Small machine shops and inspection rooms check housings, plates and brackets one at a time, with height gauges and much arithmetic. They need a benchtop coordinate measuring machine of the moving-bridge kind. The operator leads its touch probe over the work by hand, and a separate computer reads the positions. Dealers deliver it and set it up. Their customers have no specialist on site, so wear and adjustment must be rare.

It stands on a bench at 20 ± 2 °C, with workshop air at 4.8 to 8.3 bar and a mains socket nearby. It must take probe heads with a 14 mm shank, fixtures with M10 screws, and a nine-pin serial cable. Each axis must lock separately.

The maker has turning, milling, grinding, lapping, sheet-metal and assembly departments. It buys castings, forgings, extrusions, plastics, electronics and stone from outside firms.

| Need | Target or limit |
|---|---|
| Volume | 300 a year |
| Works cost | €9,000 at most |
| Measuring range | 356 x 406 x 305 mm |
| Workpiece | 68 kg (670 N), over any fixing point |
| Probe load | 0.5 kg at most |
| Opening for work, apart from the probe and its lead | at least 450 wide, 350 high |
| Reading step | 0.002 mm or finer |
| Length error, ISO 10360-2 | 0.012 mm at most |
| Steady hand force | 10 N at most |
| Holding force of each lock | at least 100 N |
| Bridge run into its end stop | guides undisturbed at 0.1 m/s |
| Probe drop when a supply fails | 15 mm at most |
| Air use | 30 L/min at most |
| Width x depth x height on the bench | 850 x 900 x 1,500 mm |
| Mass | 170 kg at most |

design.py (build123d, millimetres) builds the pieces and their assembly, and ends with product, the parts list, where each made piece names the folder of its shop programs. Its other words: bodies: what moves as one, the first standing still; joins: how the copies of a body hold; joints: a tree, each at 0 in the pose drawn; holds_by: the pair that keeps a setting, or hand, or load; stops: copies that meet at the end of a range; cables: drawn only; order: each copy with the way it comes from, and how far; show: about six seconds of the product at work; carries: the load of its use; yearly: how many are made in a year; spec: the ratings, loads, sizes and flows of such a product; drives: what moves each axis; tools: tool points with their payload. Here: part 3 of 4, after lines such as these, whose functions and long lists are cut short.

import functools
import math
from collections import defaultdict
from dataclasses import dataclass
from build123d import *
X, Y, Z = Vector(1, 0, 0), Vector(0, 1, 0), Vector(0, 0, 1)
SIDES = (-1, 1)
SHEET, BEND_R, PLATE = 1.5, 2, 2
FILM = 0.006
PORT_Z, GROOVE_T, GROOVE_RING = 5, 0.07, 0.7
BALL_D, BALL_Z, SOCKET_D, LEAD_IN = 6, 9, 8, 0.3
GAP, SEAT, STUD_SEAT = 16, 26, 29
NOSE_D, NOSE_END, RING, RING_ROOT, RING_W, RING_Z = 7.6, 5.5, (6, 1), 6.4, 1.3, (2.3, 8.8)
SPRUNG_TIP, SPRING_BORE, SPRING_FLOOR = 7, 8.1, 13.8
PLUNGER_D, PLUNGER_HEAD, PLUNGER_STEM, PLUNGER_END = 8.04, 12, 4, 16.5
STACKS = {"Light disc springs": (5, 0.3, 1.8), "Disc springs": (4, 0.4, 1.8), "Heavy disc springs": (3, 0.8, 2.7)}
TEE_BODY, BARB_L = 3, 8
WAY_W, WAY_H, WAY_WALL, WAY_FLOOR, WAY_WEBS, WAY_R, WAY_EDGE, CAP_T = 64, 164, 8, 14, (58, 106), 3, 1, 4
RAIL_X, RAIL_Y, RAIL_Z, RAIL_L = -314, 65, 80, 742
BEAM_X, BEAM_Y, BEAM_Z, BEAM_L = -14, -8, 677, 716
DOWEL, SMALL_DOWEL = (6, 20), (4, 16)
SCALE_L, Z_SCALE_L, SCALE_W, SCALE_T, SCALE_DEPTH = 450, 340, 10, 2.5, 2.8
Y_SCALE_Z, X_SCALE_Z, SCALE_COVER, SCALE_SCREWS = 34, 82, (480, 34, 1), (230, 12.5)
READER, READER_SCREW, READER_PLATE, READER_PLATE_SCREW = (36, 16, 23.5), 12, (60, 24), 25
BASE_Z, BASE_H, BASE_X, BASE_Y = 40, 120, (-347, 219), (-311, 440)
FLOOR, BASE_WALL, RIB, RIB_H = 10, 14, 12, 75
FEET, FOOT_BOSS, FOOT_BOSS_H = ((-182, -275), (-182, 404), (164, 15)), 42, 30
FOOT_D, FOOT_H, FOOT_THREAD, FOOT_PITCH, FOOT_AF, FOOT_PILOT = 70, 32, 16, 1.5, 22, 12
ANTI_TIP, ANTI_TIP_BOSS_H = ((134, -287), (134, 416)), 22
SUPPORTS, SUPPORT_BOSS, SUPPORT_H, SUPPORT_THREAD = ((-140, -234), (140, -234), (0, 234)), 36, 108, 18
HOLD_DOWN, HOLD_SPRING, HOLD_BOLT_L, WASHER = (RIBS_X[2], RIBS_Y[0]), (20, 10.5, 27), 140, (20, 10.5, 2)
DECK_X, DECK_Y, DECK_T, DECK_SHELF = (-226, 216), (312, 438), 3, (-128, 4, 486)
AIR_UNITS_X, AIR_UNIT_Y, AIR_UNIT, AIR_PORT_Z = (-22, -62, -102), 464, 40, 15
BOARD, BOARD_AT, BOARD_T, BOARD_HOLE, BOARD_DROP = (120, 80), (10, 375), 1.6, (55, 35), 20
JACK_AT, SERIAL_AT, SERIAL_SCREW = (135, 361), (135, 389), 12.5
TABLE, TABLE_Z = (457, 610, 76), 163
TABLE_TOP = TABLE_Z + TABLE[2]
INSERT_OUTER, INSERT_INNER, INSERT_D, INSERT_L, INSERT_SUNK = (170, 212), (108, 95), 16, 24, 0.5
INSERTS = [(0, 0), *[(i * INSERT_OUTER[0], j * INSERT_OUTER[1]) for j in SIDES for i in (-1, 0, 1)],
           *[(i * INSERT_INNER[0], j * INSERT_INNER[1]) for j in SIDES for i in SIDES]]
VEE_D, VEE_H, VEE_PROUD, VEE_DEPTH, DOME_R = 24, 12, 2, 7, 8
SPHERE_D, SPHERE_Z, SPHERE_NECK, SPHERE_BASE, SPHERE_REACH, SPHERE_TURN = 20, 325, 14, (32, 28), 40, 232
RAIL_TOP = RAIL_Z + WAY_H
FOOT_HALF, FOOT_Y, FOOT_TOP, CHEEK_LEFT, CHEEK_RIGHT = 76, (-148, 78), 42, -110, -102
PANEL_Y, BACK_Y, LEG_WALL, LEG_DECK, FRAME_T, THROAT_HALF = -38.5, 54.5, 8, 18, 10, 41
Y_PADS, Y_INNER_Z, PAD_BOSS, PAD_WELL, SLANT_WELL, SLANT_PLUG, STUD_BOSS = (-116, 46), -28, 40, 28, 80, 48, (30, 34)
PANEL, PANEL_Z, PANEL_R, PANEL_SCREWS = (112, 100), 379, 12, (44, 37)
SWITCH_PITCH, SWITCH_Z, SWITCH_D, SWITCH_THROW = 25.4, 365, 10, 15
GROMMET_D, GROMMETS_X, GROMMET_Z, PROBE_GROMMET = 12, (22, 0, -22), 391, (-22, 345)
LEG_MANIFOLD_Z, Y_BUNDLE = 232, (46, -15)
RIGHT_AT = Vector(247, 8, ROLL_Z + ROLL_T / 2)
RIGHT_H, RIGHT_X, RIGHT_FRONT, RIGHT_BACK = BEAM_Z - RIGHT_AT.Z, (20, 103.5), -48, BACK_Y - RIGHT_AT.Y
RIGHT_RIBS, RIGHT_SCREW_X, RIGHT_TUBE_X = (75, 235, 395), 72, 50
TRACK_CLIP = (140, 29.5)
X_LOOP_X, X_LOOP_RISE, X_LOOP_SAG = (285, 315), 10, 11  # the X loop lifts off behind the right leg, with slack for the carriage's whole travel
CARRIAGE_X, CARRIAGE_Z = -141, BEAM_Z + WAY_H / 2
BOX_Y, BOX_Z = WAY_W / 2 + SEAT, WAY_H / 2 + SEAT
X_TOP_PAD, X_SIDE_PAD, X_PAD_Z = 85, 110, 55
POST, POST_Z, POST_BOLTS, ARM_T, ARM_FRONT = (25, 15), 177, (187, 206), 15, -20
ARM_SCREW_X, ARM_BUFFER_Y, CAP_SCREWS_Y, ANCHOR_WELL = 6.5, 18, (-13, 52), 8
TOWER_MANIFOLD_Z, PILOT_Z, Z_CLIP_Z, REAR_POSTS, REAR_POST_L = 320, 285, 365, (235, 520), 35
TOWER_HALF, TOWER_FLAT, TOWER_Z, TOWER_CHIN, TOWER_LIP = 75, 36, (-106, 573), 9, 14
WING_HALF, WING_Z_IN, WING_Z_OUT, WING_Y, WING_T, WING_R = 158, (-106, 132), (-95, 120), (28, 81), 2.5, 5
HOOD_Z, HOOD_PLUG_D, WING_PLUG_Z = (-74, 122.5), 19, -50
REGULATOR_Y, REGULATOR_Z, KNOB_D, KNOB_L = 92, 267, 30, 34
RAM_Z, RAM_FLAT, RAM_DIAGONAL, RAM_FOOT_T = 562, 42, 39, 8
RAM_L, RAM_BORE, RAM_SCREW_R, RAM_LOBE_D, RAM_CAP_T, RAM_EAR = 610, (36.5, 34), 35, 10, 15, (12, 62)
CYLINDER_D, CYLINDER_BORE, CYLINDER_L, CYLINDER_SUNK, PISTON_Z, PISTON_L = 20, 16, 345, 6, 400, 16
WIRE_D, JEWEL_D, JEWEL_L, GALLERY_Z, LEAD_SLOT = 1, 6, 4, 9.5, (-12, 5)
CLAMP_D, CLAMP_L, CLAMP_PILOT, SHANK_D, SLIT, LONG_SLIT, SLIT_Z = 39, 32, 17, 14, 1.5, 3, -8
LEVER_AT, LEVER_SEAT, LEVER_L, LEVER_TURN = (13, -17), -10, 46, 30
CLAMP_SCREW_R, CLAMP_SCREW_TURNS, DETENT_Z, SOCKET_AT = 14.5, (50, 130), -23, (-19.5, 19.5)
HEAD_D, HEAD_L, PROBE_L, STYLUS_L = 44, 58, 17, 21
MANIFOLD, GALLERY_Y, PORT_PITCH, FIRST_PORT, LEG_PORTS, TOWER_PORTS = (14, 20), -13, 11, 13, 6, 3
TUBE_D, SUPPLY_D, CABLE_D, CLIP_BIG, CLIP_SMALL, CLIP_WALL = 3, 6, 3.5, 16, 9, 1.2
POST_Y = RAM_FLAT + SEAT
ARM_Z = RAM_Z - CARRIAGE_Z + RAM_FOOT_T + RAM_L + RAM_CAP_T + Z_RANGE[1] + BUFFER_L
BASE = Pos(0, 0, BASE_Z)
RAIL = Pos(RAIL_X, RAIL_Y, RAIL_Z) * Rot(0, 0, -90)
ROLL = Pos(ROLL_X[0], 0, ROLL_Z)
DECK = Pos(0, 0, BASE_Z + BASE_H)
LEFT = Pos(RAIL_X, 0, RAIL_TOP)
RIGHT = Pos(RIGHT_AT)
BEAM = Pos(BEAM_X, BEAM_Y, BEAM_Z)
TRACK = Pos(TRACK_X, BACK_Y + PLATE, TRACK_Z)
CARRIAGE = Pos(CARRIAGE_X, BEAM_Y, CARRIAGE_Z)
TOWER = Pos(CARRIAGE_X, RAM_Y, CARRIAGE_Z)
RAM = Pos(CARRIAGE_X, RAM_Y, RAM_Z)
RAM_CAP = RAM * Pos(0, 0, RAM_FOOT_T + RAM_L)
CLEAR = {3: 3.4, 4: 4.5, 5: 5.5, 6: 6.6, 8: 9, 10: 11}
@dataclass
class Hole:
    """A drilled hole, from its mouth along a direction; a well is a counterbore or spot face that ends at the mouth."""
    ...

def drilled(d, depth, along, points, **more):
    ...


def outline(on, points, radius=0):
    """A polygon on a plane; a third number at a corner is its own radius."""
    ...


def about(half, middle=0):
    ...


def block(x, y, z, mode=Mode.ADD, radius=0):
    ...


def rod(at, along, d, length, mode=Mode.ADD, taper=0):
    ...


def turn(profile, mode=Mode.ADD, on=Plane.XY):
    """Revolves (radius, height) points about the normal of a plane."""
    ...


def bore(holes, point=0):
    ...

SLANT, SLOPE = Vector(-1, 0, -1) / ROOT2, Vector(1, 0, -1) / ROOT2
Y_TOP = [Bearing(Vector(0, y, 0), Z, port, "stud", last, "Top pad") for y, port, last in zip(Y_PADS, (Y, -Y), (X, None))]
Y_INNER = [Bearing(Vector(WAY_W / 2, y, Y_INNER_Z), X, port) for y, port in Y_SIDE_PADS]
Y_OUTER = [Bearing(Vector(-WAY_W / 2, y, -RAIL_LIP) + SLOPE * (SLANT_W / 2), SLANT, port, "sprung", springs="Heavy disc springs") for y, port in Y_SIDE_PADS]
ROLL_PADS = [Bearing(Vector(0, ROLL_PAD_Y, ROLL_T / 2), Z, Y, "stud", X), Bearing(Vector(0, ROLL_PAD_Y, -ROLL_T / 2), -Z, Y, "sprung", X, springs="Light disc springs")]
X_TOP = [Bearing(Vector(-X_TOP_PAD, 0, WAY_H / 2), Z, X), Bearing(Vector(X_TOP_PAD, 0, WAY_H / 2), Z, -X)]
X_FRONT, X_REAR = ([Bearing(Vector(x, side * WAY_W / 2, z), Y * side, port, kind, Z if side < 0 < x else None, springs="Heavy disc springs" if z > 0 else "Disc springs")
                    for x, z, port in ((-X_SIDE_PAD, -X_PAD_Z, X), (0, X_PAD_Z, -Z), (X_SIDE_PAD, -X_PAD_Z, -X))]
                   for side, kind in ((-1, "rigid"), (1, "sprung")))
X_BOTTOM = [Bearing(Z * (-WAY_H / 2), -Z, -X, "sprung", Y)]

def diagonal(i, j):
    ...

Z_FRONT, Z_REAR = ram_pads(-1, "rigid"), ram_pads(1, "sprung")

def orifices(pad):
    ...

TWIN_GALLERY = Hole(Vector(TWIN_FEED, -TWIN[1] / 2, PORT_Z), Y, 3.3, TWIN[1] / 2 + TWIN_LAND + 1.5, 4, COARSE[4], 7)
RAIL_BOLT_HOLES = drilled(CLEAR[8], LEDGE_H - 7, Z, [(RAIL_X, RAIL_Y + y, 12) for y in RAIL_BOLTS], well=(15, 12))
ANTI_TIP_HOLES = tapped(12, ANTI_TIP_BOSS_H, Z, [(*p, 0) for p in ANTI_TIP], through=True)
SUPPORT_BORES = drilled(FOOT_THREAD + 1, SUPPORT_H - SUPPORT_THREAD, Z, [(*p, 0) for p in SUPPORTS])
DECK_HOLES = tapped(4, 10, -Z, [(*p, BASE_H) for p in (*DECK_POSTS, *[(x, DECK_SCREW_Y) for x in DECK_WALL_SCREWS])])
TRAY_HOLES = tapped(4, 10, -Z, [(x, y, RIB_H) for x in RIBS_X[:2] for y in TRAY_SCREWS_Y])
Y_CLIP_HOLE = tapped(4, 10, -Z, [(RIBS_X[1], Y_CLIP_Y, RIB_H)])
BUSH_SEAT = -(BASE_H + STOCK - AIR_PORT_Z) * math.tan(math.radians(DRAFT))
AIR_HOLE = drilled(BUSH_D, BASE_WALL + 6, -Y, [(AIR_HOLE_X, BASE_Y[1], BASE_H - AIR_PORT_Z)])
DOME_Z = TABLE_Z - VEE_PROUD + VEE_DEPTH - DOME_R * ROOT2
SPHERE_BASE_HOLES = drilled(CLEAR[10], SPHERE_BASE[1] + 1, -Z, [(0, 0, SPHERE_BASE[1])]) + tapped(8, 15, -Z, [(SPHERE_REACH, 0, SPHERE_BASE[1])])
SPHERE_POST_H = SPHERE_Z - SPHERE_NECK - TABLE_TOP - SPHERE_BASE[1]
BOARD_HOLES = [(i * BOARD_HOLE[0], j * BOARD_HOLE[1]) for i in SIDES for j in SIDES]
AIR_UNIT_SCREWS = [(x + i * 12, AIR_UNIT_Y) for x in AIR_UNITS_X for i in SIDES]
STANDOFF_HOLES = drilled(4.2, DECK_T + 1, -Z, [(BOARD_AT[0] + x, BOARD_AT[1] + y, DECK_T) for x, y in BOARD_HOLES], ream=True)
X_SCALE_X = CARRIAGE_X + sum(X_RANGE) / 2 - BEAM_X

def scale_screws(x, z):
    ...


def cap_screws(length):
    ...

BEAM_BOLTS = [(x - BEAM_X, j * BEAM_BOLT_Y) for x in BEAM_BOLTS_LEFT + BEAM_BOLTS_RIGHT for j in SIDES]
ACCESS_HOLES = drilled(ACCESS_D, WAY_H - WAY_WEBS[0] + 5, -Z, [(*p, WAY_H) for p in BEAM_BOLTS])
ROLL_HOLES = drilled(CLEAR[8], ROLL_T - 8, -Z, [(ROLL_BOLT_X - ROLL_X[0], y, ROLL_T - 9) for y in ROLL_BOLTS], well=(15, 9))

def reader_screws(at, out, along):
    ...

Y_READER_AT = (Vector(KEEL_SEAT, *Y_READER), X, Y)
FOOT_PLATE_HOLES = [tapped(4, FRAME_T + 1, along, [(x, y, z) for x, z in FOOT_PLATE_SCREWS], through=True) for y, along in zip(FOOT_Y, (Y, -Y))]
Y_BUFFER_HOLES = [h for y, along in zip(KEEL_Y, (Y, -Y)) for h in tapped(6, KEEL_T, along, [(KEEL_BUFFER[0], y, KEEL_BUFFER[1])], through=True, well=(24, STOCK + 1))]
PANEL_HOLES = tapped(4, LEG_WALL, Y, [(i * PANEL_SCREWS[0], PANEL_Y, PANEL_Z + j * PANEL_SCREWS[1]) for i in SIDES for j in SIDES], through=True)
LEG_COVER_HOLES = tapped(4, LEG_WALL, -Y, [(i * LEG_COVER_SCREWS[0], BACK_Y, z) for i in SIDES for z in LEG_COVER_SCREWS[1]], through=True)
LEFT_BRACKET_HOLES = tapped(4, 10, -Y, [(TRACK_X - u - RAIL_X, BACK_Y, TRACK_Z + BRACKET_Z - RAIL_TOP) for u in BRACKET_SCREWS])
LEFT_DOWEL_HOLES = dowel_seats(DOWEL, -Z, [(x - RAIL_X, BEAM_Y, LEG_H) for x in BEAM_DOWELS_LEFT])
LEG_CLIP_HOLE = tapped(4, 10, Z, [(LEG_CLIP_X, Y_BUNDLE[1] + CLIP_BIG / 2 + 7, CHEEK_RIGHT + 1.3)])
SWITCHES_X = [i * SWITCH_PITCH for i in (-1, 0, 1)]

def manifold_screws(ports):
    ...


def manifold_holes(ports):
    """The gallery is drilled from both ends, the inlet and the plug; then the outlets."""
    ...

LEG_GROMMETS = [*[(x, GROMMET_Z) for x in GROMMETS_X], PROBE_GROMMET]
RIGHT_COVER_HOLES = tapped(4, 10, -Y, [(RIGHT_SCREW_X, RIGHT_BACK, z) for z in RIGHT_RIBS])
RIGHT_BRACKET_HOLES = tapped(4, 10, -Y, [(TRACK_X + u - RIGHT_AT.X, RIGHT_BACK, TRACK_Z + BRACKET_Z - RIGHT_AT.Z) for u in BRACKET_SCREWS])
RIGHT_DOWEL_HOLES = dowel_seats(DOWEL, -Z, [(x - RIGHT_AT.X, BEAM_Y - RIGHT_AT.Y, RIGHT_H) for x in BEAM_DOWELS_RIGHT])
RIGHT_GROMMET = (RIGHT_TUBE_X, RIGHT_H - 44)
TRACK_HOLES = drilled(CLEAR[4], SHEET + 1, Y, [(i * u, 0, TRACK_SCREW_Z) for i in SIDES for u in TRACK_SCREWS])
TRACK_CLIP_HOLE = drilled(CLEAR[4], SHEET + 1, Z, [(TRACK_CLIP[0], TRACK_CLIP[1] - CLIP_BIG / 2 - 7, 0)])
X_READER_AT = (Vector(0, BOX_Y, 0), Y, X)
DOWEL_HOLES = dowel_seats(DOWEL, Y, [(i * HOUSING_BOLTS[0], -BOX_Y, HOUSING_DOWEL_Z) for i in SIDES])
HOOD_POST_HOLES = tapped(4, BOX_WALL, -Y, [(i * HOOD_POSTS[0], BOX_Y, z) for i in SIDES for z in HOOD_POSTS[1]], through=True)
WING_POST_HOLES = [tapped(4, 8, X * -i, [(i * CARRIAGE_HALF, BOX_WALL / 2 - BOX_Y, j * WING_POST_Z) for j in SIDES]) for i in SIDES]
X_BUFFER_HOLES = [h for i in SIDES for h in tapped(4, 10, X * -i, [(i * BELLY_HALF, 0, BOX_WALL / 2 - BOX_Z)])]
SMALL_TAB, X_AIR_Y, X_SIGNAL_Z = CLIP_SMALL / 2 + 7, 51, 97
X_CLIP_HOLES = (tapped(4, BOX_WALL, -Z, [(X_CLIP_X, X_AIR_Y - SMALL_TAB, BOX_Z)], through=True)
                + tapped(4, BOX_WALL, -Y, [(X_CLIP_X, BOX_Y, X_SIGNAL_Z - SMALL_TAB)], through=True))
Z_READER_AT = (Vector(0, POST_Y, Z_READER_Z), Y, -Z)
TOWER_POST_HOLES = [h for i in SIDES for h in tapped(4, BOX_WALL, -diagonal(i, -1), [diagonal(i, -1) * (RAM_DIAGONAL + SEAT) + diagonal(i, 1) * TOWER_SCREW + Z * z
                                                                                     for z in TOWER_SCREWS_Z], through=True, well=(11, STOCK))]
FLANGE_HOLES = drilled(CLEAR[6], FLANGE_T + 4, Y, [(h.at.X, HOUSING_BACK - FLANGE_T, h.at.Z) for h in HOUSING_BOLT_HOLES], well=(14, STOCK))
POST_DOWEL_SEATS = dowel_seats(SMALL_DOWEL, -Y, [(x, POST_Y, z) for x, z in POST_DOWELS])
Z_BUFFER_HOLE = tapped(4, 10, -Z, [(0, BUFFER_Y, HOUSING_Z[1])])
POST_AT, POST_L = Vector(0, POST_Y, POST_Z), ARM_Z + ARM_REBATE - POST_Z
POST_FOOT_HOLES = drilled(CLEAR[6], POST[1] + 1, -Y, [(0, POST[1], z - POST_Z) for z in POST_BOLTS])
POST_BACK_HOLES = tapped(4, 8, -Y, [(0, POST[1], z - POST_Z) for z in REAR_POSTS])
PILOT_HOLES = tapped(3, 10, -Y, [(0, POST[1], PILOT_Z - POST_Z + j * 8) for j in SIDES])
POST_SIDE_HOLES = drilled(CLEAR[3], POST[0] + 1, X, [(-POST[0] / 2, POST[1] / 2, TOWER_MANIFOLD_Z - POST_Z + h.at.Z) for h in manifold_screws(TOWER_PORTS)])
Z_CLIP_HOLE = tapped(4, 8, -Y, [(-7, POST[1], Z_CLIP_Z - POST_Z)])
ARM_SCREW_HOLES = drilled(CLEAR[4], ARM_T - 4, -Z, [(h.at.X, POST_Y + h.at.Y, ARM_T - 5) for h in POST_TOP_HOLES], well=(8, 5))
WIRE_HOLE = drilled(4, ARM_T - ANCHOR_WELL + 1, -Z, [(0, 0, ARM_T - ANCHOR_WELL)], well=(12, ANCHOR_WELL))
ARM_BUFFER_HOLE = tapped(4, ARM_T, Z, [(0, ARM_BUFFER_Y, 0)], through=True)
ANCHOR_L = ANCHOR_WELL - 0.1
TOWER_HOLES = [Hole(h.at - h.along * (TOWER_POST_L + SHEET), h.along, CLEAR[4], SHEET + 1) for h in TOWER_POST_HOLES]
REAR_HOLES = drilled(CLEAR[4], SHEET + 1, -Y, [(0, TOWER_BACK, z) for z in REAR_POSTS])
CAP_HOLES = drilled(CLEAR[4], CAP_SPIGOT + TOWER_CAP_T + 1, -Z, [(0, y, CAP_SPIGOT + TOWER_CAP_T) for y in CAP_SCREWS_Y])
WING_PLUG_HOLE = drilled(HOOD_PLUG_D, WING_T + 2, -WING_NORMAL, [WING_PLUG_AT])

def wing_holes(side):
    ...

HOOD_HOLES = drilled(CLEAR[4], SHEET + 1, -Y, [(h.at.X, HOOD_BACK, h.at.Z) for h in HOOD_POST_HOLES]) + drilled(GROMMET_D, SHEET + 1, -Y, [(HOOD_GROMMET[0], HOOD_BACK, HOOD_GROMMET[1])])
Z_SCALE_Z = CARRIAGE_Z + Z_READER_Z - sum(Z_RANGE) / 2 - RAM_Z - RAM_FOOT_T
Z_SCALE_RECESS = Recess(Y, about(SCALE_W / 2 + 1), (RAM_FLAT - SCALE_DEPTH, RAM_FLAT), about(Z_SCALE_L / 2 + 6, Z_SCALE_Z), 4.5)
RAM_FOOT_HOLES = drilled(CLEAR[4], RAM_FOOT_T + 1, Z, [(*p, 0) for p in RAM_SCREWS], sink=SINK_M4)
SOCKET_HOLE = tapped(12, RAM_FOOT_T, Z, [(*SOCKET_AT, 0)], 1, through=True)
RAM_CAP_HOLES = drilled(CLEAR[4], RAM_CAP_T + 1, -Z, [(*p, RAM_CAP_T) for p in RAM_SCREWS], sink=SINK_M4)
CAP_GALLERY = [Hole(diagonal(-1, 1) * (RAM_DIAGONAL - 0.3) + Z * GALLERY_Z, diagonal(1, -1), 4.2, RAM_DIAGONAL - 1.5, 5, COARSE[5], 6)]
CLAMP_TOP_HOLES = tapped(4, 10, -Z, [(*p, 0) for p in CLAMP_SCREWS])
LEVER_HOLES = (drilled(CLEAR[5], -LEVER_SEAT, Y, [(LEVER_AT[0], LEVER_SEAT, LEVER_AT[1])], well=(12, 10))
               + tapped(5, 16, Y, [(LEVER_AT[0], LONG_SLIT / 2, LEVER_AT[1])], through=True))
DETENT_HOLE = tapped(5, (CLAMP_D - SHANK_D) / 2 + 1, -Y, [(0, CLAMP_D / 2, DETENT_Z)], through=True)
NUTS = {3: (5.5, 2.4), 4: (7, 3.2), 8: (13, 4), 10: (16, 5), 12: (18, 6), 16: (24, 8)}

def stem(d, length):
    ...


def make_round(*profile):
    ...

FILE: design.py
def make_wing_plug():
    r = HOOD_PLUG_D / 2
    with BuildPart() as plug:
        turn([(r - 1, 0.8), (r - 1, -6), (r - 0.4, -6), (r + 0.4, -WING_T - 0.6), (r, -WING_T - 0.2), (r, 0.8)])
        with PolarLocations(r, 6):
            Box(6, 3, 14, mode=Mode.SUBTRACT)
        turn([(0, -3), (r - 3, -3), (r - 2, 0.8), (r, 0.8), (r, 0), (r + 3, 0), (r + 2.5, 2), (r - 3, 2), (r - 4, -2), (0, -2)])
    return plug.part


def make_clip(inside):
    """A P-clip, about its screw; the lines run along y."""
    r = inside / 2
    with BuildPart() as clip:
        block((-5, r + 7), about(5), (0, PLATE))
        rod((r + 7, -5, r + CLIP_WALL), Y, inside + 2 * CLIP_WALL, 10)
        rod((r + 7, -5, r + CLIP_WALL), Y, inside, 10, Mode.SUBTRACT)
        rod((0, 0, 0), Z, CLEAR[4], PLATE, Mode.SUBTRACT)
    return clip.part


def make_table():
    """A lapped granite plate, drilled by its supplier."""
    with BuildPart() as table:
        block(about(TABLE[0] / 2), about(TABLE[1] / 2), (0, TABLE[2]))
        chamfer(table.edges(), 2)
        for along, places in ((-Z, [(*p, TABLE[2]) for p in INSERTS]), (Z, [(*HOLD_DOWN, 0)])):
            bore(drilled(INSERT_D + 0.2, INSERT_L + INSERT_SUNK, along, places))
        bore(drilled(VEE_D + 0.1, VEE_H - VEE_PROUD, Z, [(*p, 0) for p in SUPPORTS]))
    return table.part


def make_isolating_pad():
    r = FOOT_PILOT / 2 - 0.2
    return make_round((0, 0), (FOOT_D / 2, 0, 2), (FOOT_D / 2, FOOT_H, 3), (r, FOOT_H), (r, FOOT_H - 13), (0, FOOT_H - 13))


def make_reference_sphere():
    with BuildPart() as sphere:
        turn([*stem(4, 6), (3.5, 0), (3, SPHERE_NECK - 5), (0, SPHERE_NECK - 5)])
        with Locations((0, 0, SPHERE_NECK)):
            Sphere(SPHERE_D / 2)
    return sphere.part


def make_scale(length):
    with BuildPart() as glass:
        block(about(length / 2), about(SCALE_W / 2), (0, SCALE_T))
    return glass.part


READER_BOOT = Vector(3, 0, 6.5)


def make_reader():
    with BuildPart() as reader:
        block(about(READER[0] / 2), about(READER[1] / 2), (-READER[2], 0), radius=3)
        rod((0, 0, 0), Z, 2 * READER_BOOT.X, READER_BOOT.Z + 3)
        bore(drilled(3, 8, -Z, [(i * READER_SCREW, 0, 0) for i in SIDES]))
    return reader.part


VALVE, VALVE_BUSH, VALVE_PIVOT, VALVE_PORT, TOGGLE_STEM = (18, 26, 22), 9, 6, 7, 12
TOGGLE_BLADE, TOGGLE_GRIP = (3, 2.4), 0.06  # the cap's slot is undersize by the grip


def make_air_switch():
    """A 3/2 toggle valve, about the back of its panel."""
    with BuildPart() as valve:
        block(about(VALVE[0] / 2), about(VALVE[1] / 2), (-VALVE[2], 0), radius=2)
        rod((0, 0, 0), Z, SWITCH_D, VALVE_BUSH)
        for j in SIDES:
            rod((0, j * VALVE_PORT, -VALVE[2]), -Z, 2.4, BARB_L)
        rod((-2.55, 0, VALVE_PIVOT - 1), X, 6.1, 5.1, Mode.SUBTRACT)
        reach = 1.5 / math.cos(math.radians(SWITCH_THROW))
        mouth = reach + 5 * math.tan(math.radians(SWITCH_THROW))
        extrude(outline(Plane.YZ, [(-reach, VALVE_PIVOT - 1), (reach, VALVE_PIVOT - 1), (mouth, VALVE_PIVOT + 4), (-mouth, VALVE_PIVOT + 4)]), 2.55, both=True, mode=Mode.SUBTRACT)
    return valve.part


def make_toggle():
    with BuildPart() as toggle:
        rod((-2.5, 0, 0), X, 6, 5)
        block(about(TOGGLE_BLADE[0] / 2), about(TOGGLE_BLADE[1] / 2), (0, TOGGLE_STEM))
    return toggle.part


def make_toggle_cap():
    with BuildPart() as cap:
        extrude(outline(Plane.YZ, [(-2.2, 7), (2.2, 7), (3, 22, 2), (-3, 22, 2)]), 4, both=True)
        block(*[about((size - TOGGLE_GRIP) / 2) for size in TOGGLE_BLADE], (0, TOGGLE_STEM), Mode.SUBTRACT)
    return cap.part


def air_unit():
    """The head of a G1/4 modular air unit, which hangs under the deck"""
    block(about(AIR_UNIT / 2), about(AIR_UNIT / 2), (-2 * AIR_PORT_Z, 0), radius=5)
    bore(drilled(4, 8, -Z, [(i * 12, 0, 0) for i in SIDES]))
    rod((-AIR_UNIT / 2, 0, -AIR_PORT_Z), X, 8, AIR_UNIT, Mode.SUBTRACT)
    for i in SIDES:
        rod((i * AIR_UNIT / 2, 0, -AIR_PORT_Z), X * -i, 13.16, 9, Mode.SUBTRACT)


def make_air_filter():
    with BuildPart() as unit:
        air_unit()
        turn([(0, -108), (4, -108), (4, -96), (17, -96, 10), (17, -2 * AIR_PORT_Z), (0, -2 * AIR_PORT_Z)])
    return unit.part


def make_air_regulator():
    with BuildPart() as unit:
        air_unit()
        turn([(0, -82), (15, -82, 3), (15, -56), (12, -56), (12, -48), (18, -42), (18, -2 * AIR_PORT_Z), (0, -2 * AIR_PORT_Z)])
        turn([(0, 0), (6, 0), (6, 4), (14, 4), (14, 16), (12.5, 16), (12.5, 14), (0, 14)], on=Plane((0, AIR_UNIT / 2, -AIR_PORT_Z), z_dir=Y))
    return unit.part


BALANCE_BODY, BALANCE_PORT, KNOB_FLAT = (26, 30), (-20, 6), 1.5


def make_balance_regulator():
    """A relieving panel regulator, about the back of its panel."""
    with BuildPart() as unit:
        turn([(0, -BALANCE_BODY[1]), (BALANCE_BODY[0] / 2, -BALANCE_BODY[1], 2), (BALANCE_BODY[0] / 2, 0), (8, 0), (8, 10), (3, 10), (3, 22), (0, 22)])
        block((KNOB_FLAT, 3), about(3), (10.5, 22), Mode.SUBTRACT)
        for i in SIDES:
            rod((i * BALANCE_PORT[1], 0, BALANCE_PORT[0]), Y, 2.4, BALANCE_BODY[0] / 2 + BARB_L)
    return unit.part


def make_balance_knob():
    with BuildPart() as knob:
        turn([(3, 10.5), (KNOB_D / 2, 10.5, 1), (KNOB_D / 2, 10.5 + KNOB_L, 3), (0, 10.5 + KNOB_L), (0, 22), (3, 22)])
        block((KNOB_FLAT, 3), about(3), (10.5, 22))
        for k in range(12):
            rod(Vector(KNOB_D / 2 + 0.8, 0, 18).rotate(Axis.Z, 30 * k), Z, 4, KNOB_L, Mode.SUBTRACT)
    return knob.part


PILOT = (20, 30, 16)


def make_pilot_valve():
    """Opens the way to the sprung Z pads only while the cylinder is under pressure"""
    with BuildPart() as valve:
        block(about(PILOT[0] / 2), about(PILOT[1] / 2), (0, PILOT[2]))
        bore(drilled(CLEAR[3], PILOT[2], Z, [(0, j * 8, 0) for j in SIDES]))
        for i in SIDES:
            rod((i * 7, -PILOT[1] / 2, 11), -Y, 2.4, BARB_L)
        rod((PILOT[0] / 2, 8, 11), X, 2.4, BARB_L)
        rod((0, PILOT[1] / 2, PILOT[2] / 2), Y, 8, 6)
    return valve.part


def make_serial_socket():
    """Nine-pin D-sub, whose rear shell is 19.3 x 10.7"""
    with BuildPart() as socket:
        block(about(15.5), about(6.3), (0, 1), radius=1.5)
        extrude(outline(Plane.XY, [(-8.2, -5.35), (8.2, -5.35), (10.1, 5.35), (-10.1, 5.35)], 2.5), 4.5, dir=-Z)
        block(about(7), about(3), (-8, 0), radius=1)
        extrude(outline(Plane.XY, [(-7.2, -4), (7.2, -4), (8.5, 4), (-8.5, 4)], 2), 7, dir=Z)
        bore(drilled(3.2, 1, Z, [(i * SERIAL_SCREW, 0, 0) for i in SIDES]))
    return socket.part


WIRE_L = CARRIAGE_Z + ARM_Z + ARM_T - ANCHOR_WELL + ANCHOR_L - RAM_Z - PISTON_Z


def make_piston():
    """Graphite, on its stranded wire."""
    r = CYLINDER_BORE / 2 - 0.02
    return make_round((0, 0), (r - 0.5, 0), (r, 0.5), (r, PISTON_L - 0.5), (r - 0.5, PISTON_L), (WIRE_D / 2, PISTON_L), (WIRE_D / 2, WIRE_L), (0, WIRE_L))


def make_clamp_lever():
    """An adjustable lever with an M5 stud."""
    with BuildPart() as lever:
        turn([*stem(5, 20), (5.5, 0), (5.5, 12), (7, 13), (7, 26, 2), (0, 26)])
        with BuildSketch(Plane.YZ.offset(3)):
            with Locations((0, 20)):
                RectangleRounded(11, 9, 3)
        with BuildSketch(Plane.YZ.offset(LEVER_L)):
            with Locations((0, 28)):
                RectangleRounded(7, 6, 2)
        loft()
    return lever.part


def make_probe_head():
    """On a shank of 14 mm with a groove for the plunger; its lower end takes an M8 probe."""
    r, groove, knuckle = SHANK_D / 2 - 0.01, CLAMP_L + DETENT_Z, 40
    with BuildPart() as head:
        turn([(0, CLAMP_L - 2), (r - 1, CLAMP_L - 2), (r, CLAMP_L - 3), (r, groove + 1.5), (r - 1.5, groove), (r, groove - 1.5), (r, 0), (HEAD_D / 2 - 2, 0, 2),
              (HEAD_D / 2 - 2, -7), (HEAD_D / 2 - 4, -7), (HEAD_D / 2 - 4, -9), (HEAD_D / 2 - 1, -9, 1), (HEAD_D / 2 - 1, -28, 2), (0, -28)])
        with Locations(Pos(0, 0, -knuckle) * Rot(0, 0, 90)):
            Sphere(HEAD_D / 2)
        rod((-HEAD_D / 2 - 1, 0, -knuckle), X, 24, HEAD_D + 2)
        rod((0, 0, -18), -Y, 14, HEAD_D / 2 + 3)
        rod((0, 0, -18), -X, 7, HEAD_D / 2 + 2)
        block(about(HEAD_D), about(HEAD_D), (-2 * HEAD_L, -HEAD_L), Mode.SUBTRACT)
        rod((0, 0, -HEAD_L), Z, 8, 8, Mode.SUBTRACT)
    return head.part


def make_touch_probe():
    """25 mm body, M8 at the head and M3 for the stylus."""
    return make_round((0, 6), (4, 6), (4, 0), (12.5, 0), (12.5, -4), (5, -PROBE_L), (1.5, -PROBE_L), (1.5, 5 - PROBE_L), (0, 5 - PROBE_L))


def make_stylus():
    with BuildPart() as stylus:
        turn([(0, 3.5), (1.5, 3.5), (1.5, 0), (2, 0), (2, -4), (1, -6), (1, 2 - STYLUS_L), (0, 2 - STYLUS_L)])
        with Locations((0, 0, 1.5 - STYLUS_L)):
            Sphere(1.5)
    return stylus.part


# ---------------------------------------------------------------- assembly

PLACES, BODIES, JOINS = defaultdict(list), defaultdict(list), []


def numbers(vector):
    return [round(v, 4) for v in Vector(vector)]


def on(at, up, x=None):
    return (Plane(at, z_dir=up) if x is None else Plane(at, x_dir=x, z_dir=up)).location


def over(frame, holes, lift=0):
    """The places of screws whose heads stand so far above the mouths of their holes."""
    return [frame * on(h.at - h.along * lift, -h.along) for h in holes]


class Stage:
    """What is built up in one place: the machine, or a group on the side."""

    def __init__(self, body, name=""):
        self.body, self.name, self.steps = body, name, []

    def put(self, piece, places, come=None, travel=60, path=None, join=None, body=None):
        """Copies come down their own z unless come or path says otherwise."""
        names, ways = [], defaultdict(list)
        for place in places if isinstance(places, list) else [places]:
            PLACES[piece].append(place)
            names.append(f"{piece}-{len(PLACES[piece])}")
            ways[tuple(numbers(Plane(place).z_dir if come is None else come))].append(names[-1])
        BODIES[body or self.body] += names
        for direction, copies in ways.items():
            self.steps.append({"put": copies, **({"path": [numbers(p) for p in path]} if path else {"from": direction, "travel": travel})})
        JOINS.extend([name, *join] for name in names if join)
        return names[0]

    def take(self, group, come=Z, travel=60, path=None):
        self.steps += [{"group": group.name, "steps": group.steps},
                       {"put": ["@" + group.name], **({"path": [numbers(p) for p in path]} if path else {"from": numbers(come), "travel": travel})}]

    def together(self):
        """The last two steps are the two parts of one bought unit."""
        self.steps[-2]["put"] += self.steps.pop()["put"]


def fit_adjusters(stage, frame, b, way_out=()):
    """Each carries its ball and O-rings; a stud goes in from inside, the others through the wall."""
    for ball, nut in zip(b.adjusters(FILM + BALL_Z), b.adjusters(STUD_SEAT - NUTS[12][1] if b.kind == "stud" else SEAT)):
        at_ball, label, room = frame * ball, len(PLACES["Pad ball"]) + 1, STACKS[b.springs][2]
        nose = Stage(stage.body, f"nose {label}")
        seat = nose.put({"rigid": "Adjuster", "sprung": "Plunger", "stud": "Ball stud"}[b.kind], at_ball)
        for z in RING_Z[:1 + (b.kind == "sprung")]:
            nose.put("O-ring", at_ball * Pos(0, 0, z + RING_W / 2), b.out * (1 if z > NOSE_END else -1), 10)
        nose.put("Pad ball", at_ball, -b.out, 10, join=(seat, "glue"))
        if b.kind == "stud":
            nose.put("Locknut M12x1", frame * nut, b.out, 30)
            stage.take(nose, path=[b.out * -20, *way_out])
        elif b.kind == "rigid":
            stage.take(nose, b.out, 30)
            stage.put("Locknut M12x1", frame * nut, b.out, 20)
        else:
            nose.put(b.springs, at_ball * Pos(0, 0, PLUNGER_HEAD - 0.15), b.out, 10)
            nose.put("Sprung adjuster", at_ball * Pos(0, 0, PLUNGER_HEAD + room - SPRING_FLOOR), b.out, 20)
            stage.take(nose, b.out, 30)


def fit_pad(stage, frame, b, path):
    pad, place = Stage(stage.body, f"pad {len(PLACES['Orifice']) + 1}"), frame * b.place(FILM)
    face = pad.put(b.pad, place)
    pad.put("Orifice", [place * Pos(*p) for p in orifices(b.pad)], -b.out, 5, join=(face, "glue"))
    if b.pad == "Twin pad":
        pad.put("Gallery plug", over(place, [TWIN_GALLERY]), travel=10)
    arm = b.out.cross(b.port) if b.last is None else b.last
    pad.put("Tee" if b.last is None else "Elbow", frame * on(b.barb(Vector()) - b.port * TEE_BODY, b.port, arm), travel=10)
    stage.take(pad, path=path)


def fit_bearings(stage, frame, bearings, way_out):
    """Each pad is pushed over the O-ring of its adjuster, and stays there; way_out gives the moves that take it out of its casting."""
    for b in bearings:
        fit_adjusters(stage, frame, b, way_out(b))
        fit_pad(stage, frame, b, [b.out * -BALL_Z, *way_out(b)])


def preload(stage, frame, bearings, body):
    """Sprung adjusters stand backed off until their way is in; then they are turned home and locked."""
    stage.put("Locknut M12x1", [frame * nut for b in bearings for nut in b.adjusters(SEAT)], travel=20, body=body)


def fit_dowels(stage, piece, frame, holes, casting):
    stage.put(piece, over(frame, holes, -{"Dowel": DOWEL, "Small dowel": SMALL_DOWEL}[piece][1] / 2), travel=20, join=(casting, "press"))


def fit_reader(stage, frame, at, out, along):
    place, reader = frame * on(at, out, along), Stage(stage.body, f"reader {len(PLACES['Reader']) + 1}")
    reader.put("Reader", place)
    reader.put("Reader plate", place, travel=15)
    reader.put("Button screw M3x6", [place * Pos(i * READER_SCREW, 0, PLATE) for i in SIDES])
    stage.take(reader, out, 30)
    stage.put("Button screw M3x6", over(frame, reader_screws(at, out, along), PLATE), travel=10)


def fit_way(stage, piece, frame, x, z):
    way_copy = stage.put(piece, frame)
    stage.put("Scale", frame * on((x, WAY_W / 2 - SCALE_DEPTH, z), Y, X), join=(way_copy, "glue"))
    stage.put("Scale cover", frame * on((x, WAY_W / 2, z), Y, X))
    stage.put("Button screw M3x6", over(frame, scale_screws(x, z), SCALE_COVER[2]))


def fit_end_caps(stage, frame, length):
    stage.put("End cap", [frame * on((i * length / 2, 0, WAY_H / 2), X * i, Y) for i in SIDES])
    stage.put("Sunk screw M4x12", over(frame, cap_screws(length), CAP_T))


def fit_clip(stage, piece, frame, hole, ring, lift=0, screw="Button screw M4x8"):
    stage.put(piece, frame * on(hole.at - hole.along * lift, -hole.along, ring), travel=20)
    stage.put(screw, over(frame, [hole], lift + PLATE), travel=20)


def fit_manifold(stage, piece, place, ports, barb):
    manifold_group = Stage(stage.body, piece.lower())
    manifold_group.put(piece, place)
    inlet, end, *outlets = manifold_holes(ports)
    manifold_group.put(barb, over(place, [inlet]), travel=10)
    manifold_group.put("Blanking plug", over(place, [end]), travel=10)
    manifold_group.put("Barb M3", over(place, outlets), travel=10)
    stage.take(manifold_group, -Plane(place).y_dir)


machine = Stage("base")

# Base, feet and roll rail
machine.put("Base", BASE)
machine.put("Levelling screw", [Pos(*p, FOOT_H) for p in FEET], -Z)
for k, p in enumerate(FEET):
    machine.put("Isolating pad", Pos(*p, 0), -Z, 20, join=(f"Levelling screw-{k + 1}", "press"))
machine.put("Anti-tip bolt", [Pos(*p, 62) for p in ANTI_TIP], -Z, 30)
machine.put("Locknut M12", over(BASE, ANTI_TIP_HOLES))
machine.put("Table screw", [Pos(*p, DOME_Z) for p in SUPPORTS], -Z, 130)
machine.put("Locknut M16x1.5", over(BASE, SUPPORT_BORES), travel=20)
machine.put("Hose bush", over(BASE, AIR_HOLE, BUSH_SEAT), travel=20, join=("Base-1", "press"))
machine.put("Roll rail", ROLL, travel=100)
machine.put("Cap screw M8x35", over(ROLL, ROLL_HOLES))
machine.put("Loop tray", BASE * Pos(0, 0, RIB_H))

machine.put("Button screw M4x8", over(BASE, TRAY_HOLES, SHEET))
fit_clip(machine, "Large clip", BASE, Y_CLIP_HOLE[0], X, SHEET, "Button screw M4x10")

# The left leg slides on from the rail's end, and the two are lowered onto the base together
left = Stage("bridge", "left leg")
left.put("Left leg", LEFT)
fit_dowels(left, "Dowel", LEFT, LEFT_DOWEL_HOLES, "Left leg-1")
fit_bearings(left, LEFT, Y_TOP, lambda b: [b.port * -100])
fit_bearings(left, LEFT, Y_OUTER, lambda b: [X * 24, Z * -170])
fit_bearings(left, LEFT, Y_INNER, lambda b: [b.out * -6, Z * -170])
left.put("Long buffer", over(LEFT, Y_BUFFER_HOLES), travel=15)
fit_reader(left, LEFT, *Y_READER_AT)
fit_clip(left, "Large clip", LEFT, LEG_CLIP_HOLE[0], -Y, 0.12)
rail = Stage("base", "main rail")
fit_way(rail, "Main rail", RAIL, 0, Y_SCALE_Z)
rail.take(left, -Y, 420)
preload(rail, LEFT, Y_OUTER, "bridge")
rail.put("Well plug", [LEFT * b.place(FOOT_HALF - WAY_W / 2) for b in Y_INNER] + [LEFT * b.place(SEAT + SLANT_PLUG) for b in Y_OUTER], travel=40, join=("Left leg-1", "press"), body="bridge")
fit_end_caps(rail, RAIL, RAIL_L)
machine.take(rail, travel=200)
machine.put("Cap screw M8x40", over(BASE, RAIL_BOLT_HOLES))

# Carriage and right leg go on the beam at the bench; the beam then drops over the left leg's dowels
carriage = Stage("carriage", "carriage")
carriage.put("Carriage", CARRIAGE)
fit_bearings(carriage, CARRIAGE, X_TOP + X_FRONT + X_REAR + X_BOTTOM, lambda b: [b.out * (-16 if b.at.X < 0 else -32 if b.at.X == 0 else -1), X * 300])
carriage.put("Buffer", over(CARRIAGE, X_BUFFER_HOLES), travel=15)
fit_dowels(carriage, "Dowel", CARRIAGE, DOWEL_HOLES, "Carriage-1")
right = Stage("bridge", "right leg")
right.put("Right leg", RIGHT)
fit_dowels(right, "Dowel", RIGHT, RIGHT_DOWEL_HOLES, "Right leg-1")
fit_bearings(right, RIGHT, ROLL_PADS[:1], lambda b: [X * -70])
beam = Stage("bridge", "beam")
fit_way(beam, "Beam", BEAM, X_SCALE_X, X_SCALE_Z)
fit_end_caps(beam, BEAM, BEAM_L)
beam.take(carriage, -X, 420)
preload(beam, CARRIAGE, X_REAR + X_BOTTOM, "carriage")
beam.take(right, -Z, 30)
beam.put("Cap screw M8x30", [BEAM * Pos(*p, WAY_FLOOR) for p in BEAM_BOLTS if p[0] > 0], travel=190)
machine.take(beam, path=[Z * (DOWEL[1] / 2 + 1), X * 80, Z * 60])
machine.body = "bridge"
machine.put("Cap screw M8x30", [BEAM * Pos(*p, WAY_FLOOR) for p in BEAM_BOLTS if p[0] < 0], travel=190)
machine.put("Beam plug", over(BEAM, ACCESS_HOLES, -0.5), travel=8, join=("Beam-1", "press"))
fit_pad(machine, RIGHT, ROLL_PADS[1], [Y * -90])
fit_adjusters(machine, RIGHT, ROLL_PADS[1])
preload(machine, RIGHT, ROLL_PADS[1:], "bridge")

# Ram
ram = Stage("ram", "ram")
TUBE = RAM * Pos(0, 0, RAM_FOOT_T)
ram.put("Ram", TUBE)
ram.put("Ram scale", TUBE * on((0, Z_SCALE_RECESS.y[0], Z_SCALE_Z), Y, Z), join=("Ram-1", "glue"))
foot = Stage("ram", "ram foot")
foot.put("Ram foot", RAM)
foot.put("Probe clamp", RAM, -Z, 10)
foot.put("Cap screw M4x16", over(RAM, CLAMP_TOP_HOLES, RAM_FOOT_T))
foot.put("Probe socket", over(RAM, SOCKET_HOLE))
ram.take(foot, -Z)
ram.put("Sunk screw M4x16", over(RAM, RAM_FOOT_HOLES))
cap = Stage("ram", "counterbalance")
cap.put("Ram cap", RAM_CAP)
cap.put("Jewel guide", RAM_CAP * Pos(0, 0, RAM_CAP_T), join=("Ram cap-1", "glue"))
cap.put("Tee M5", RAM_CAP * on(CAP_GALLERY[0].at, diagonal(-1, 1), diagonal(1, 1)))
cap.put("Cylinder", RAM_CAP * Pos(0, 0, CYLINDER_SUNK), -Z, 10, join=("Ram cap-1", "glue"))
cap.put("Piston", RAM * Pos(0, 0, PISTON_Z), -Z, 500, body="carriage")
ram.take(cap, travel=360)
ram.put("Sunk screw M4x25", over(RAM_CAP, RAM_CAP_HOLES))

# The ram is set in its housing at the bench, where the rear adjusters are free; the front ones square it on the machine
housing = Stage("carriage", "ram housing")
housing.put("Ram housing", TOWER)
fit_bearings(housing, TOWER, Z_FRONT + Z_REAR, lambda b: [b.port * -90])
housing.put("Buffer", over(TOWER, Z_BUFFER_HOLE), travel=15)
fit_dowels(housing, "Small dowel", TOWER, POST_DOWEL_SEATS, "Ram housing-1")
housing.take(ram, travel=470)
preload(housing, TOWER, Z_REAR, "carriage")
machine.body = "carriage"
machine.take(housing, -Y)
machine.put("Cap screw M6x20", over(TOWER, FLANGE_HOLES))

# Wire post, air parts of the tower, readers
POST_PLACE, ARM = TOWER * Pos(POST_AT), TOWER * Pos(0, 0, ARM_Z)
MANIFOLD_PLACE = TOWER * Pos(POST[0] / 2, POST_Y + POST[1] / 2, TOWER_MANIFOLD_Z) * Rot(0, 0, 90)
PILOT_PLACE = TOWER * on((0, POST_Y + POST[1], PILOT_Z), Y, -X)
post = Stage("carriage", "post")
post.put("Wire post", POST_PLACE)
fit_manifold(post, "Tower manifold", MANIFOLD_PLACE, TOWER_PORTS, "Barb M5")
post.put("Cap screw M3x30", over(POST_PLACE, POST_SIDE_HOLES))
post.put("Pilot valve", PILOT_PLACE)
post.put("Cap screw M3x25", over(POST_PLACE, PILOT_HOLES, PILOT[2]))
fit_clip(post, "Small clip", POST_PLACE, Z_CLIP_HOLE[0], -X)
machine.take(post, Y)
machine.put("Cap screw M6x25", over(POST_PLACE, POST_FOOT_HOLES))
arm = Stage("carriage", "arm")
arm.put("Wire arm", ARM)
arm.put("Buffer", over(ARM, ARM_BUFFER_HOLE))
machine.take(arm)
machine.put("Cap screw M4x20", over(ARM, ARM_SCREW_HOLES))
machine.put("Wire anchor", over(ARM, WIRE_HOLE), join=("Piston-1", "crimp"))
fit_reader(machine, TOWER, *Z_READER_AT)
fit_reader(machine, CARRIAGE, *X_READER_AT)
fit_clip(machine, "Small clip", CARRIAGE, X_CLIP_HOLES[0], Y)
fit_clip(machine, "Small clip", CARRIAGE, X_CLIP_HOLES[1], Z)

# Switch panel, leg covers and cable track
machine.body = "bridge"
SWITCHES = [LEFT * on((x, PANEL_Y, SWITCH_Z), -Y, X) for x in SWITCHES_X]
TOGGLES = [place * Pos(0, 0, VALVE_PIVOT - 1) * Rot(-SWITCH_THROW, 0, 0) for place in SWITCHES]
panel = Stage("bridge", "switch panel")
panel.put("Switch panel", LEFT * on((0, PANEL_Y, PANEL_Z), -Y, X))
for axis, place, toggle in zip("XYZ", SWITCHES, TOGGLES):
    panel.put("Air switch", place, Y, 40)
    panel.put("Toggle", toggle, body=f"{axis} toggle")
    panel.together()
panel.put("Switch nut", [place * Pos(0, 0, PLATE) for place in SWITCHES])
for k, (axis, toggle) in enumerate(zip("XYZ", TOGGLES)):
    panel.put("Toggle cap", toggle, travel=15, join=(f"Toggle-{k + 1}", "press"), body=f"{axis} toggle")
machine.take(panel, -Y, 40)
machine.put("Button screw M4x8", over(LEFT, PANEL_HOLES, PLATE), travel=10)
LEFT_BACK, RIGHT_BACK_PLACE = LEFT * on((0, BACK_Y + PLATE, 0), -Y, X), RIGHT * on((0, RIGHT_BACK + PLATE, 0), -Y, X)
LEG_MANIFOLD = LEFT * Pos(0, BACK_Y, LEG_MANIFOLD_Z)
back = Stage("bridge", "left leg cover")
back.put("Left leg cover", LEFT_BACK)
fit_manifold(back, "Leg manifold", LEG_MANIFOLD, LEG_PORTS, "Supply barb")
back.put("Button screw M3x6", over(LEG_MANIFOLD, manifold_screws(LEG_PORTS), PLATE))
back.put("Grommet", [LEFT_BACK * Pos(*p) for p in LEG_GROMMETS], travel=10, join=("Left leg cover-1", "snap"))
machine.take(back, Y)
machine.put("Button screw M4x8", over(LEFT, LEG_COVER_HOLES, PLATE))
machine.put("Foot plate", LEFT * on((0, FOOT_Y[0], 0), -Y, X), travel=30)
machine.put("Foot plate", LEFT * on((0, FOOT_Y[1] + PLATE, 0), -Y, X), Y, 30)
machine.put("Button screw M4x8", over(LEFT, FOOT_PLATE_HOLES[0] + FOOT_PLATE_HOLES[1], PLATE), travel=20)
back = Stage("bridge", "right leg cover")
back.put("Right leg cover", RIGHT_BACK_PLACE)
back.put("Grommet", RIGHT_BACK_PLACE * Pos(*RIGHT_GROMMET), travel=10, join=("Right leg cover-1", "snap"))
machine.take(back, Y)
machine.put("Button screw M4x8", over(RIGHT, RIGHT_COVER_HOLES, PLATE))
track = Stage("bridge", "track")
track.put("Cable track", TRACK)
track.put("Track bracket", [TRACK * on((0, 0, 0), -Y, X), TRACK * on((0, -PLATE, 0), Y, -X)], -Y)
track.put("Button screw M4x8", over(TRACK, TRACK_HOLES, PLATE))
track.put("Nut M4", [TRACK * on(h.at + Y * SHEET, Y) for h in TRACK_HOLES], travel=10)
floor_hole = Hole(TRACK_CLIP_HOLE[0].at + Z * SHEET, -Z, CLEAR[4], SHEET)
fit_clip(track, "Large clip", TRACK, floor_hole, Y)
track.put("Nut M4", over(TRACK, TRACK_CLIP_HOLE))
machine.take(track, Y)
machine.put("Button screw M4x10", over(LEFT, LEFT_BRACKET_HOLES, PLATE) + over(RIGHT, RIGHT_BRACKET_HOLES, PLATE))

# Rear deck, with the board and the air units
machine.body = "base"
BOARD_PLACE = DECK * Pos(*BOARD_AT, DECK_T - BOARD_DROP - BOARD_T)
deck = Stage("base", "deck")
deck.put("Rear deck", DECK)
deck.put("Board standoff", [DECK * on(h.at, -Z) for h in STANDOFF_HOLES], Z, 30, join=("Rear deck-1", "press"))
deck.put("Interface board", BOARD_PLACE, -Z)
deck.put("Button screw M3x6", [BOARD_PLACE * on((*p, 0), -Z) for p in BOARD_HOLES])
deck.put("Serial socket", DECK * Pos(*SERIAL_AT, DECK_T))
deck.put("Jack post", [DECK * Pos(x, SERIAL_AT[1], DECK_T + 1) for x in about(SERIAL_SCREW, SERIAL_AT[0])])
deck.put("Nut M3", [DECK * on((x, SERIAL_AT[1], 0), -Z, Y) for x in about(SERIAL_SCREW, SERIAL_AT[0])], travel=15)
deck.put("Supply jack", DECK * Pos(*JACK_AT, DECK_T))
deck.put("Jack nut", DECK * on((*JACK_AT, 0), -Z))
air = Stage("base", "air units")
for k, (piece, x) in enumerate(zip(("Air filter", "Air filter", "Air regulator"), AIR_UNITS_X)):
    air.put(piece, DECK * Pos(x, AIR_UNIT_Y, 0), -X, 20)
    if k < 2:
        air.put("Nipple", DECK * on((x - AIR_UNIT / 2, AIR_UNIT_Y, -AIR_PORT_Z), -X), travel=20)
air.put("Air fitting", [DECK * on((x + i * AIR_UNIT / 2, AIR_UNIT_Y, -AIR_PORT_Z), X * i) for x, i in ((AIR_UNITS_X[0], 1), (AIR_UNITS_X[2], -1))])
deck.take(air, -Z)
deck.put("Button screw M4x10", [DECK * Pos(*p, DECK_T) for p in AIR_UNIT_SCREWS])
machine.take(deck, travel=130)
machine.put("Button screw M4x10", over(BASE, DECK_HOLES, DECK_T))

# Table and reference sphere
table = Stage("base", "table")
table.put("Table", Pos(0, 0, TABLE_Z))
table.put("Table insert", [*[Pos(*p, TABLE_TOP - INSERT_SUNK) for p in INSERTS], on((*HOLD_DOWN, TABLE_Z + INSERT_SUNK), -Z)], join=("Table-1", "glue"))
table.put("Table seat", [on((*p, TABLE_Z - VEE_PROUD), Z, (*p, 0)) for p in SUPPORTS], -Z, join=("Table-1", "glue"))
JOINS.extend([f"Table seat-{k + 1}", f"Table screw-{k + 1}", "rests"] for k in range(len(SUPPORTS)))
machine.take(table, path=[Z * 15, Y * -650])
# The hold-down hangs loose in its hole from the start, and is drawn up until its washer is level with the base
hold = Stage("base", "hold-down")
hold.put("Hold-down bolt", on((*HOLD_DOWN, BASE_Z - WASHER[2]), -Z))
hold.put("Washer M10", Pos(*HOLD_DOWN, BASE_Z - WASHER[2]), travel=HOLD_BOLT_L)
hold.put("Hold-down spring", Pos(*HOLD_DOWN, BASE_Z), travel=HOLD_BOLT_L)
machine.take(hold, -Z, HOLD_BOLT_L)
SPHERE = Pos(*INSERT_OUTER, TABLE_TOP) * Rot(0, 0, SPHERE_TURN)
machine.put("Sphere base", SPHERE)
machine.put("Cap screw M10x45", over(SPHERE, SPHERE_BASE_HOLES[:1]))
machine.put("Sphere post", SPHERE * Pos(SPHERE_REACH, 0, SPHERE_BASE[1]))
machine.put("Reference sphere", SPHERE * Pos(SPHERE_REACH, 0, SPHERE_BASE[1] + SPHERE_POST_H))

# Probe
machine.body = "ram"
HEAD = RAM * Pos(0, 0, -CLAMP_L)
machine.put("Probe head", HEAD, -Z, 40, join=("Probe clamp-1", "clamp"))
machine.put("Ball plunger", over(RAM, DETENT_HOLE), travel=20)
machine.put("Clamp lever", RAM * on(LEVER_HOLES[0].at, -Y, X.rotate(Axis.Y, LEVER_TURN)), travel=30)
machine.put("Probe plug", over(RAM, SOCKET_HOLE, 2), travel=6, join=("Probe socket-1", "press"))
machine.put("Touch probe", HEAD * Pos(0, 0, -HEAD_L), -Z, 20)
machine.put("Stylus", HEAD * Pos(0, 0, -HEAD_L - PROBE_L), -Z, 10)

# Covers
machine.body = "carriage"
machine.put("Standoff 40", over(CARRIAGE, HOOD_POST_HOLES), travel=10)
machine.put("Standoff 35", over(POST_PLACE, POST_BACK_HOLES), travel=10)
machine.put("Standoff 18", over(CARRIAGE, WING_POST_HOLES[0] + WING_POST_HOLES[1]), travel=10)
machine.put("Standoff 12", over(TOWER, TOWER_POST_HOLES), travel=10)
hood = Stage("carriage", "hood")
hood.put("Hood", CARRIAGE)
hood.put("Hood grommet", over(CARRIAGE, HOOD_HOLES[-1:], -SHEET), travel=10, join=("Hood-1", "snap"))
machine.take(hood, Y, 150)
machine.put("Button screw M4x8", over(CARRIAGE, HOOD_HOLES[:-1]))
REGULATOR = TOWER * on((TOWER_HALF - SHEET, REGULATOR_Y, REGULATOR_Z), X, Y)
back = Stage("carriage", "tower back")
back.put("Tower back", TOWER)
back.put("Balance regulator", REGULATOR, -X, 30)
back.put("Regulator nut", REGULATOR * Pos(0, 0, SHEET))
back.put("Balance knob", REGULATOR, join=("Balance regulator-1", "press"))
machine.take(back, Y, 80)
machine.put("Button screw M4x8", over(TOWER, REAR_HOLES))
machine.put("Tower cover", TOWER, -Y, 160)
machine.put("Button screw M4x8", over(TOWER, TOWER_HOLES))
machine.put("Tower cap", ARM * Pos(0, 0, ARM_T))
machine.put("Button screw M4x16", over(ARM * Pos(0, 0, ARM_T), CAP_HOLES))
machine.put("Left wing", TOWER, -X, 90)
machine.put("Right wing", TOWER, X, 90)
machine.put("Button screw M4x8", over(TOWER, wing_holes(-1) + wing_holes(1)))
machine.put("Wing plug", over(TOWER, WING_PLUG_HOLE), travel=10, join=("Right wing-1", "snap"))

# ---------------------------------------------------------------- tubes and cables

FIXED = Pos(0, 0, 0)


def run(body, frame, points, radius=3.2 * TUBE_D):
    """A line along straights, with its corners rounded."""
    spots = [(frame * Pos(Vector(p))).position for p in points]
    stops = [(spots[0], (spots[1] - spots[0]).normalized())]
    for a, b, c in zip(spots, spots[1:], spots[2:]):
        before, after = (b - a).normalized(), (c - b).normalized()
        reach = radius * math.tan(math.radians(before.get_angle(after)) / 2)
        stops += [(b - before * reach, before), (b + after * reach, after)]
    stops.append((spots[-1], (spots[-1] - spots[-2]).normalized()))
    return [[body, numbers(p), numbers(way_on)] for k, (p, way_on) in enumerate(stops) if not k or (p - stops[k - 1][0]).length > 0.3]


def beside(points, offset):
    """The corners of one line in a bundle: the offset turns with the bundle."""
    spots, offset = [Vector(p) for p in points], Vector(offset)
    shifted = [spots[0] + offset]
    for a, b, c in zip(spots, spots[1:], spots[2:]):
        before, after = (b - a).normalized(), (c - b).normalized()
        mitre = (before + after).normalized()
        shifted.append(b + offset - before * (offset.dot(mitre) / before.dot(mitre)))
        offset = offset - mitre * (2 * offset.dot(mitre))
    return [*shifted, spots[-1] + offset]


def seen_from(frame, source, points):
    return [(frame.inverse() * source * Pos(Vector(p))).position for p in points]


def line(*runs, d=TUBE_D, finish="#26282c plastic"):
    return {"d": d, "finish": finish, "through": [stop for part in runs for stop in part]}


def link(body, frame, first, leaving, second, entering, *via):
    """A tube from pad to pad; without further corners the two barbs meet at right angles."""
    start, end = first.barb(leaving), second.barb(entering)
    return line(run(body, frame, [start, *(via or [start + leaving * (end - start).dot(leaving)]), end]))


def signal(*runs):
    return line(*runs, d=CABLE_D, finish="black rubber")


CABLE_R, BUNDLE_R = 3.1 * CABLE_D, 22
FACE = WAY_W / 2 + PORT_Z

#   Always on: 5 Y, 5 X and 4 Z reference pads, and the balance regulator (1.7 bar on 200 mm2 carries the ram's 33 N) for the cylinder.
#   Switched: 3 Y, 4 X and 4 Z sprung pads, the last through the pilot valve; vented, they lock their axis.
#   The pilot valve has its own tube from the ram's cap, and is set to 1.05 bar, under what a quick lift leaves there: Z locks when the air fails or a tube comes off.
#   At a friction of 0.2 the locks hold 141 N on Y, 185 N on X and 118 N on Z. The films are 4 to 13 micrometres, at 350 to 118 N a pad.
# Supply: 9 V, 0.5 A from a plug-in adapter to the jack and J1; U1 makes 5 V, 0.25 A.
#   X, Y and Z readers, 5 V and 50 mA each, one count a micrometre: J2, J3 and J4, counted by U3, U4 and U5. Touch probe: J5; U7 latches the three counts and calls U2.
#   Homing: each scale has a reference mark; its pulse comes on pin 4 of the reader's plug, and U2 zeroes that counter.
#   Computer: U6, J6 and the D-sub socket. There is no motor, fan or stop button.
CABLES = []

# In the left leg
PORTS = [Vector(0, BACK_Y - MANIFOLD[1] - BARB_L, LEG_MANIFOLD_Z + h.at.Z) for h in manifold_holes(LEG_PORTS)[2:]]
VALVE_IN, VALVE_OUT = ([Vector(x, PANEL_Y + VALVE[2] + BARB_L, SWITCH_Z + j * VALVE_PORT) for x in SWITCHES_X] for j in SIDES)
TEE_REAR, TEE_FRONT = Y_TOP[1].barb(X).Y, Y_TOP[0].barb(X).Y
LIP_FRONT, LIP_REAR = (b.barb(-SLOPE) - SLOPE * 26 for b in Y_OUTER)
CABLES += [
    line(run("bridge", LEFT, [PORTS[0], (0, TEE_REAR, PORTS[0].Z), (-22, TEE_REAR, PORTS[0].Z), (-22, TEE_REAR, PORT_Z), Y_TOP[1].barb(-X)])),
    link("bridge", LEFT, Y_TOP[1], X, Y_INNER[1], Z), link("bridge", LEFT, Y_INNER[0], Z, Y_TOP[0], X),
    link("bridge", LEFT, Y_INNER[1], -Z, Y_INNER[0], -Z, (FACE, TEE_REAR, Y_INNER_Z - 20), (FACE, TEE_FRONT, Y_INNER_Z - 20)),
    *[line(run("bridge", LEFT, [port, (0, 3, port.Z), *[(valve.X, 3, port.Z)] * bool(valve.X), (valve.X, 3, valve.Z), valve]))
      for port, valve in zip((PORTS[2], PORTS[4], PORTS[3]), VALVE_IN)],
    line(run("bridge", LEFT, [VALVE_OUT[1], (0, 2, VALVE_OUT[1].Z), (LIP_REAR.X, TEE_REAR, VALVE_OUT[1].Z), LIP_REAR, Y_OUTER[1].barb(-SLOPE)])),
    link("bridge", LEFT, Y_OUTER[1], SLOPE, Y_OUTER[0], SLOPE, *[b.barb(SLOPE) + SLOPE * 12 for b in Y_OUTER[::-1]]),
]

# Along the track to the right leg
LEVEL, TRACK_Y = RAIL_TOP + GROMMET_Z, BACK_Y + PLATE + TRACK_CLIP[1]
RIGHT_ENTRY = RIGHT_AT + Vector(RIGHT_GROMMET[0], 25, RIGHT_GROMMET[1])
TO_RIGHT = [(RAIL_X + GROMMETS_X[0], 40, LEVEL), (RAIL_X + GROMMETS_X[0], 71, LEVEL), (-272, 71, LEVEL), (-246, 71, 649), (258, 71, 649),
            (278, 71, RIGHT_ENTRY.Z), (RIGHT_ENTRY.X, 71, RIGHT_ENTRY.Z), RIGHT_ENTRY + Y * 7, (RIGHT_ENTRY.X, RIGHT_ENTRY.Y + 7, 150)]
for pad, lift, head in ((ROLL_PADS[0], -1.7, [PORTS[1], (0, 10, PORTS[1].Z), (GROMMETS_X[0], 10, PORTS[1].Z), (GROMMETS_X[0], 10, GROMMET_Z - 1.7)]),
                        (ROLL_PADS[1], 1.7, [Y_OUTER[0].barb(-SLOPE), LIP_FRONT, (LIP_FRONT.X, TEE_FRONT, 18), (FACE, -45, 18), (FACE, -22, 18), (FACE, -22, 270),
                                             (GROMMETS_X[0], 24, 330), (GROMMETS_X[0], 24, GROMMET_Z + 1.7)])):
    end = pad.barb(X)
    CABLES.append(line(run("bridge", FIXED, [*seen_from(FIXED, LEFT, head), *beside(TO_RIGHT, Z * lift)[1:], RIGHT_AT + (RIGHT_TUBE_X, end.Y, end.Z), RIGHT_AT + end])))


def along_track(x, z, offset):
    """From a grommet of the left leg through the clip in the track to the foot of the X loop."""
    return beside([(RAIL_X + x, 34, LEVEL), (RAIL_X + x, TRACK_Y, LEVEL), (-275, TRACK_Y, LEVEL), (-246, TRACK_Y, z),
                   (X_LOOP_X[0], TRACK_Y, z), (X_LOOP_X[1], TRACK_Y, z + X_LOOP_RISE)], offset)


# Three tubes through the X loop: constant air, X lock and Z lock
ROOF, LOW_LANE = BOX_Z + CLIP_SMALL / 2 + CLIP_WALL, -X_PAD_Z - 19
AIR_IN = [(210, 76, ROOF - X_LOOP_SAG), (180, 72, ROOF), (140, X_AIR_Y, ROOF), (100, X_AIR_Y, ROOF)]
TOWER_IN, TOWER_OUT = (MANIFOLD_PLACE * Pos(0, GALLERY_Y, -BARB_L)).position, [(MANIFOLD_PLACE * Pos(0, -MANIFOLD[1] - BARB_L, h.at.Z)).position for h in manifold_holes(TOWER_PORTS)[2:]]
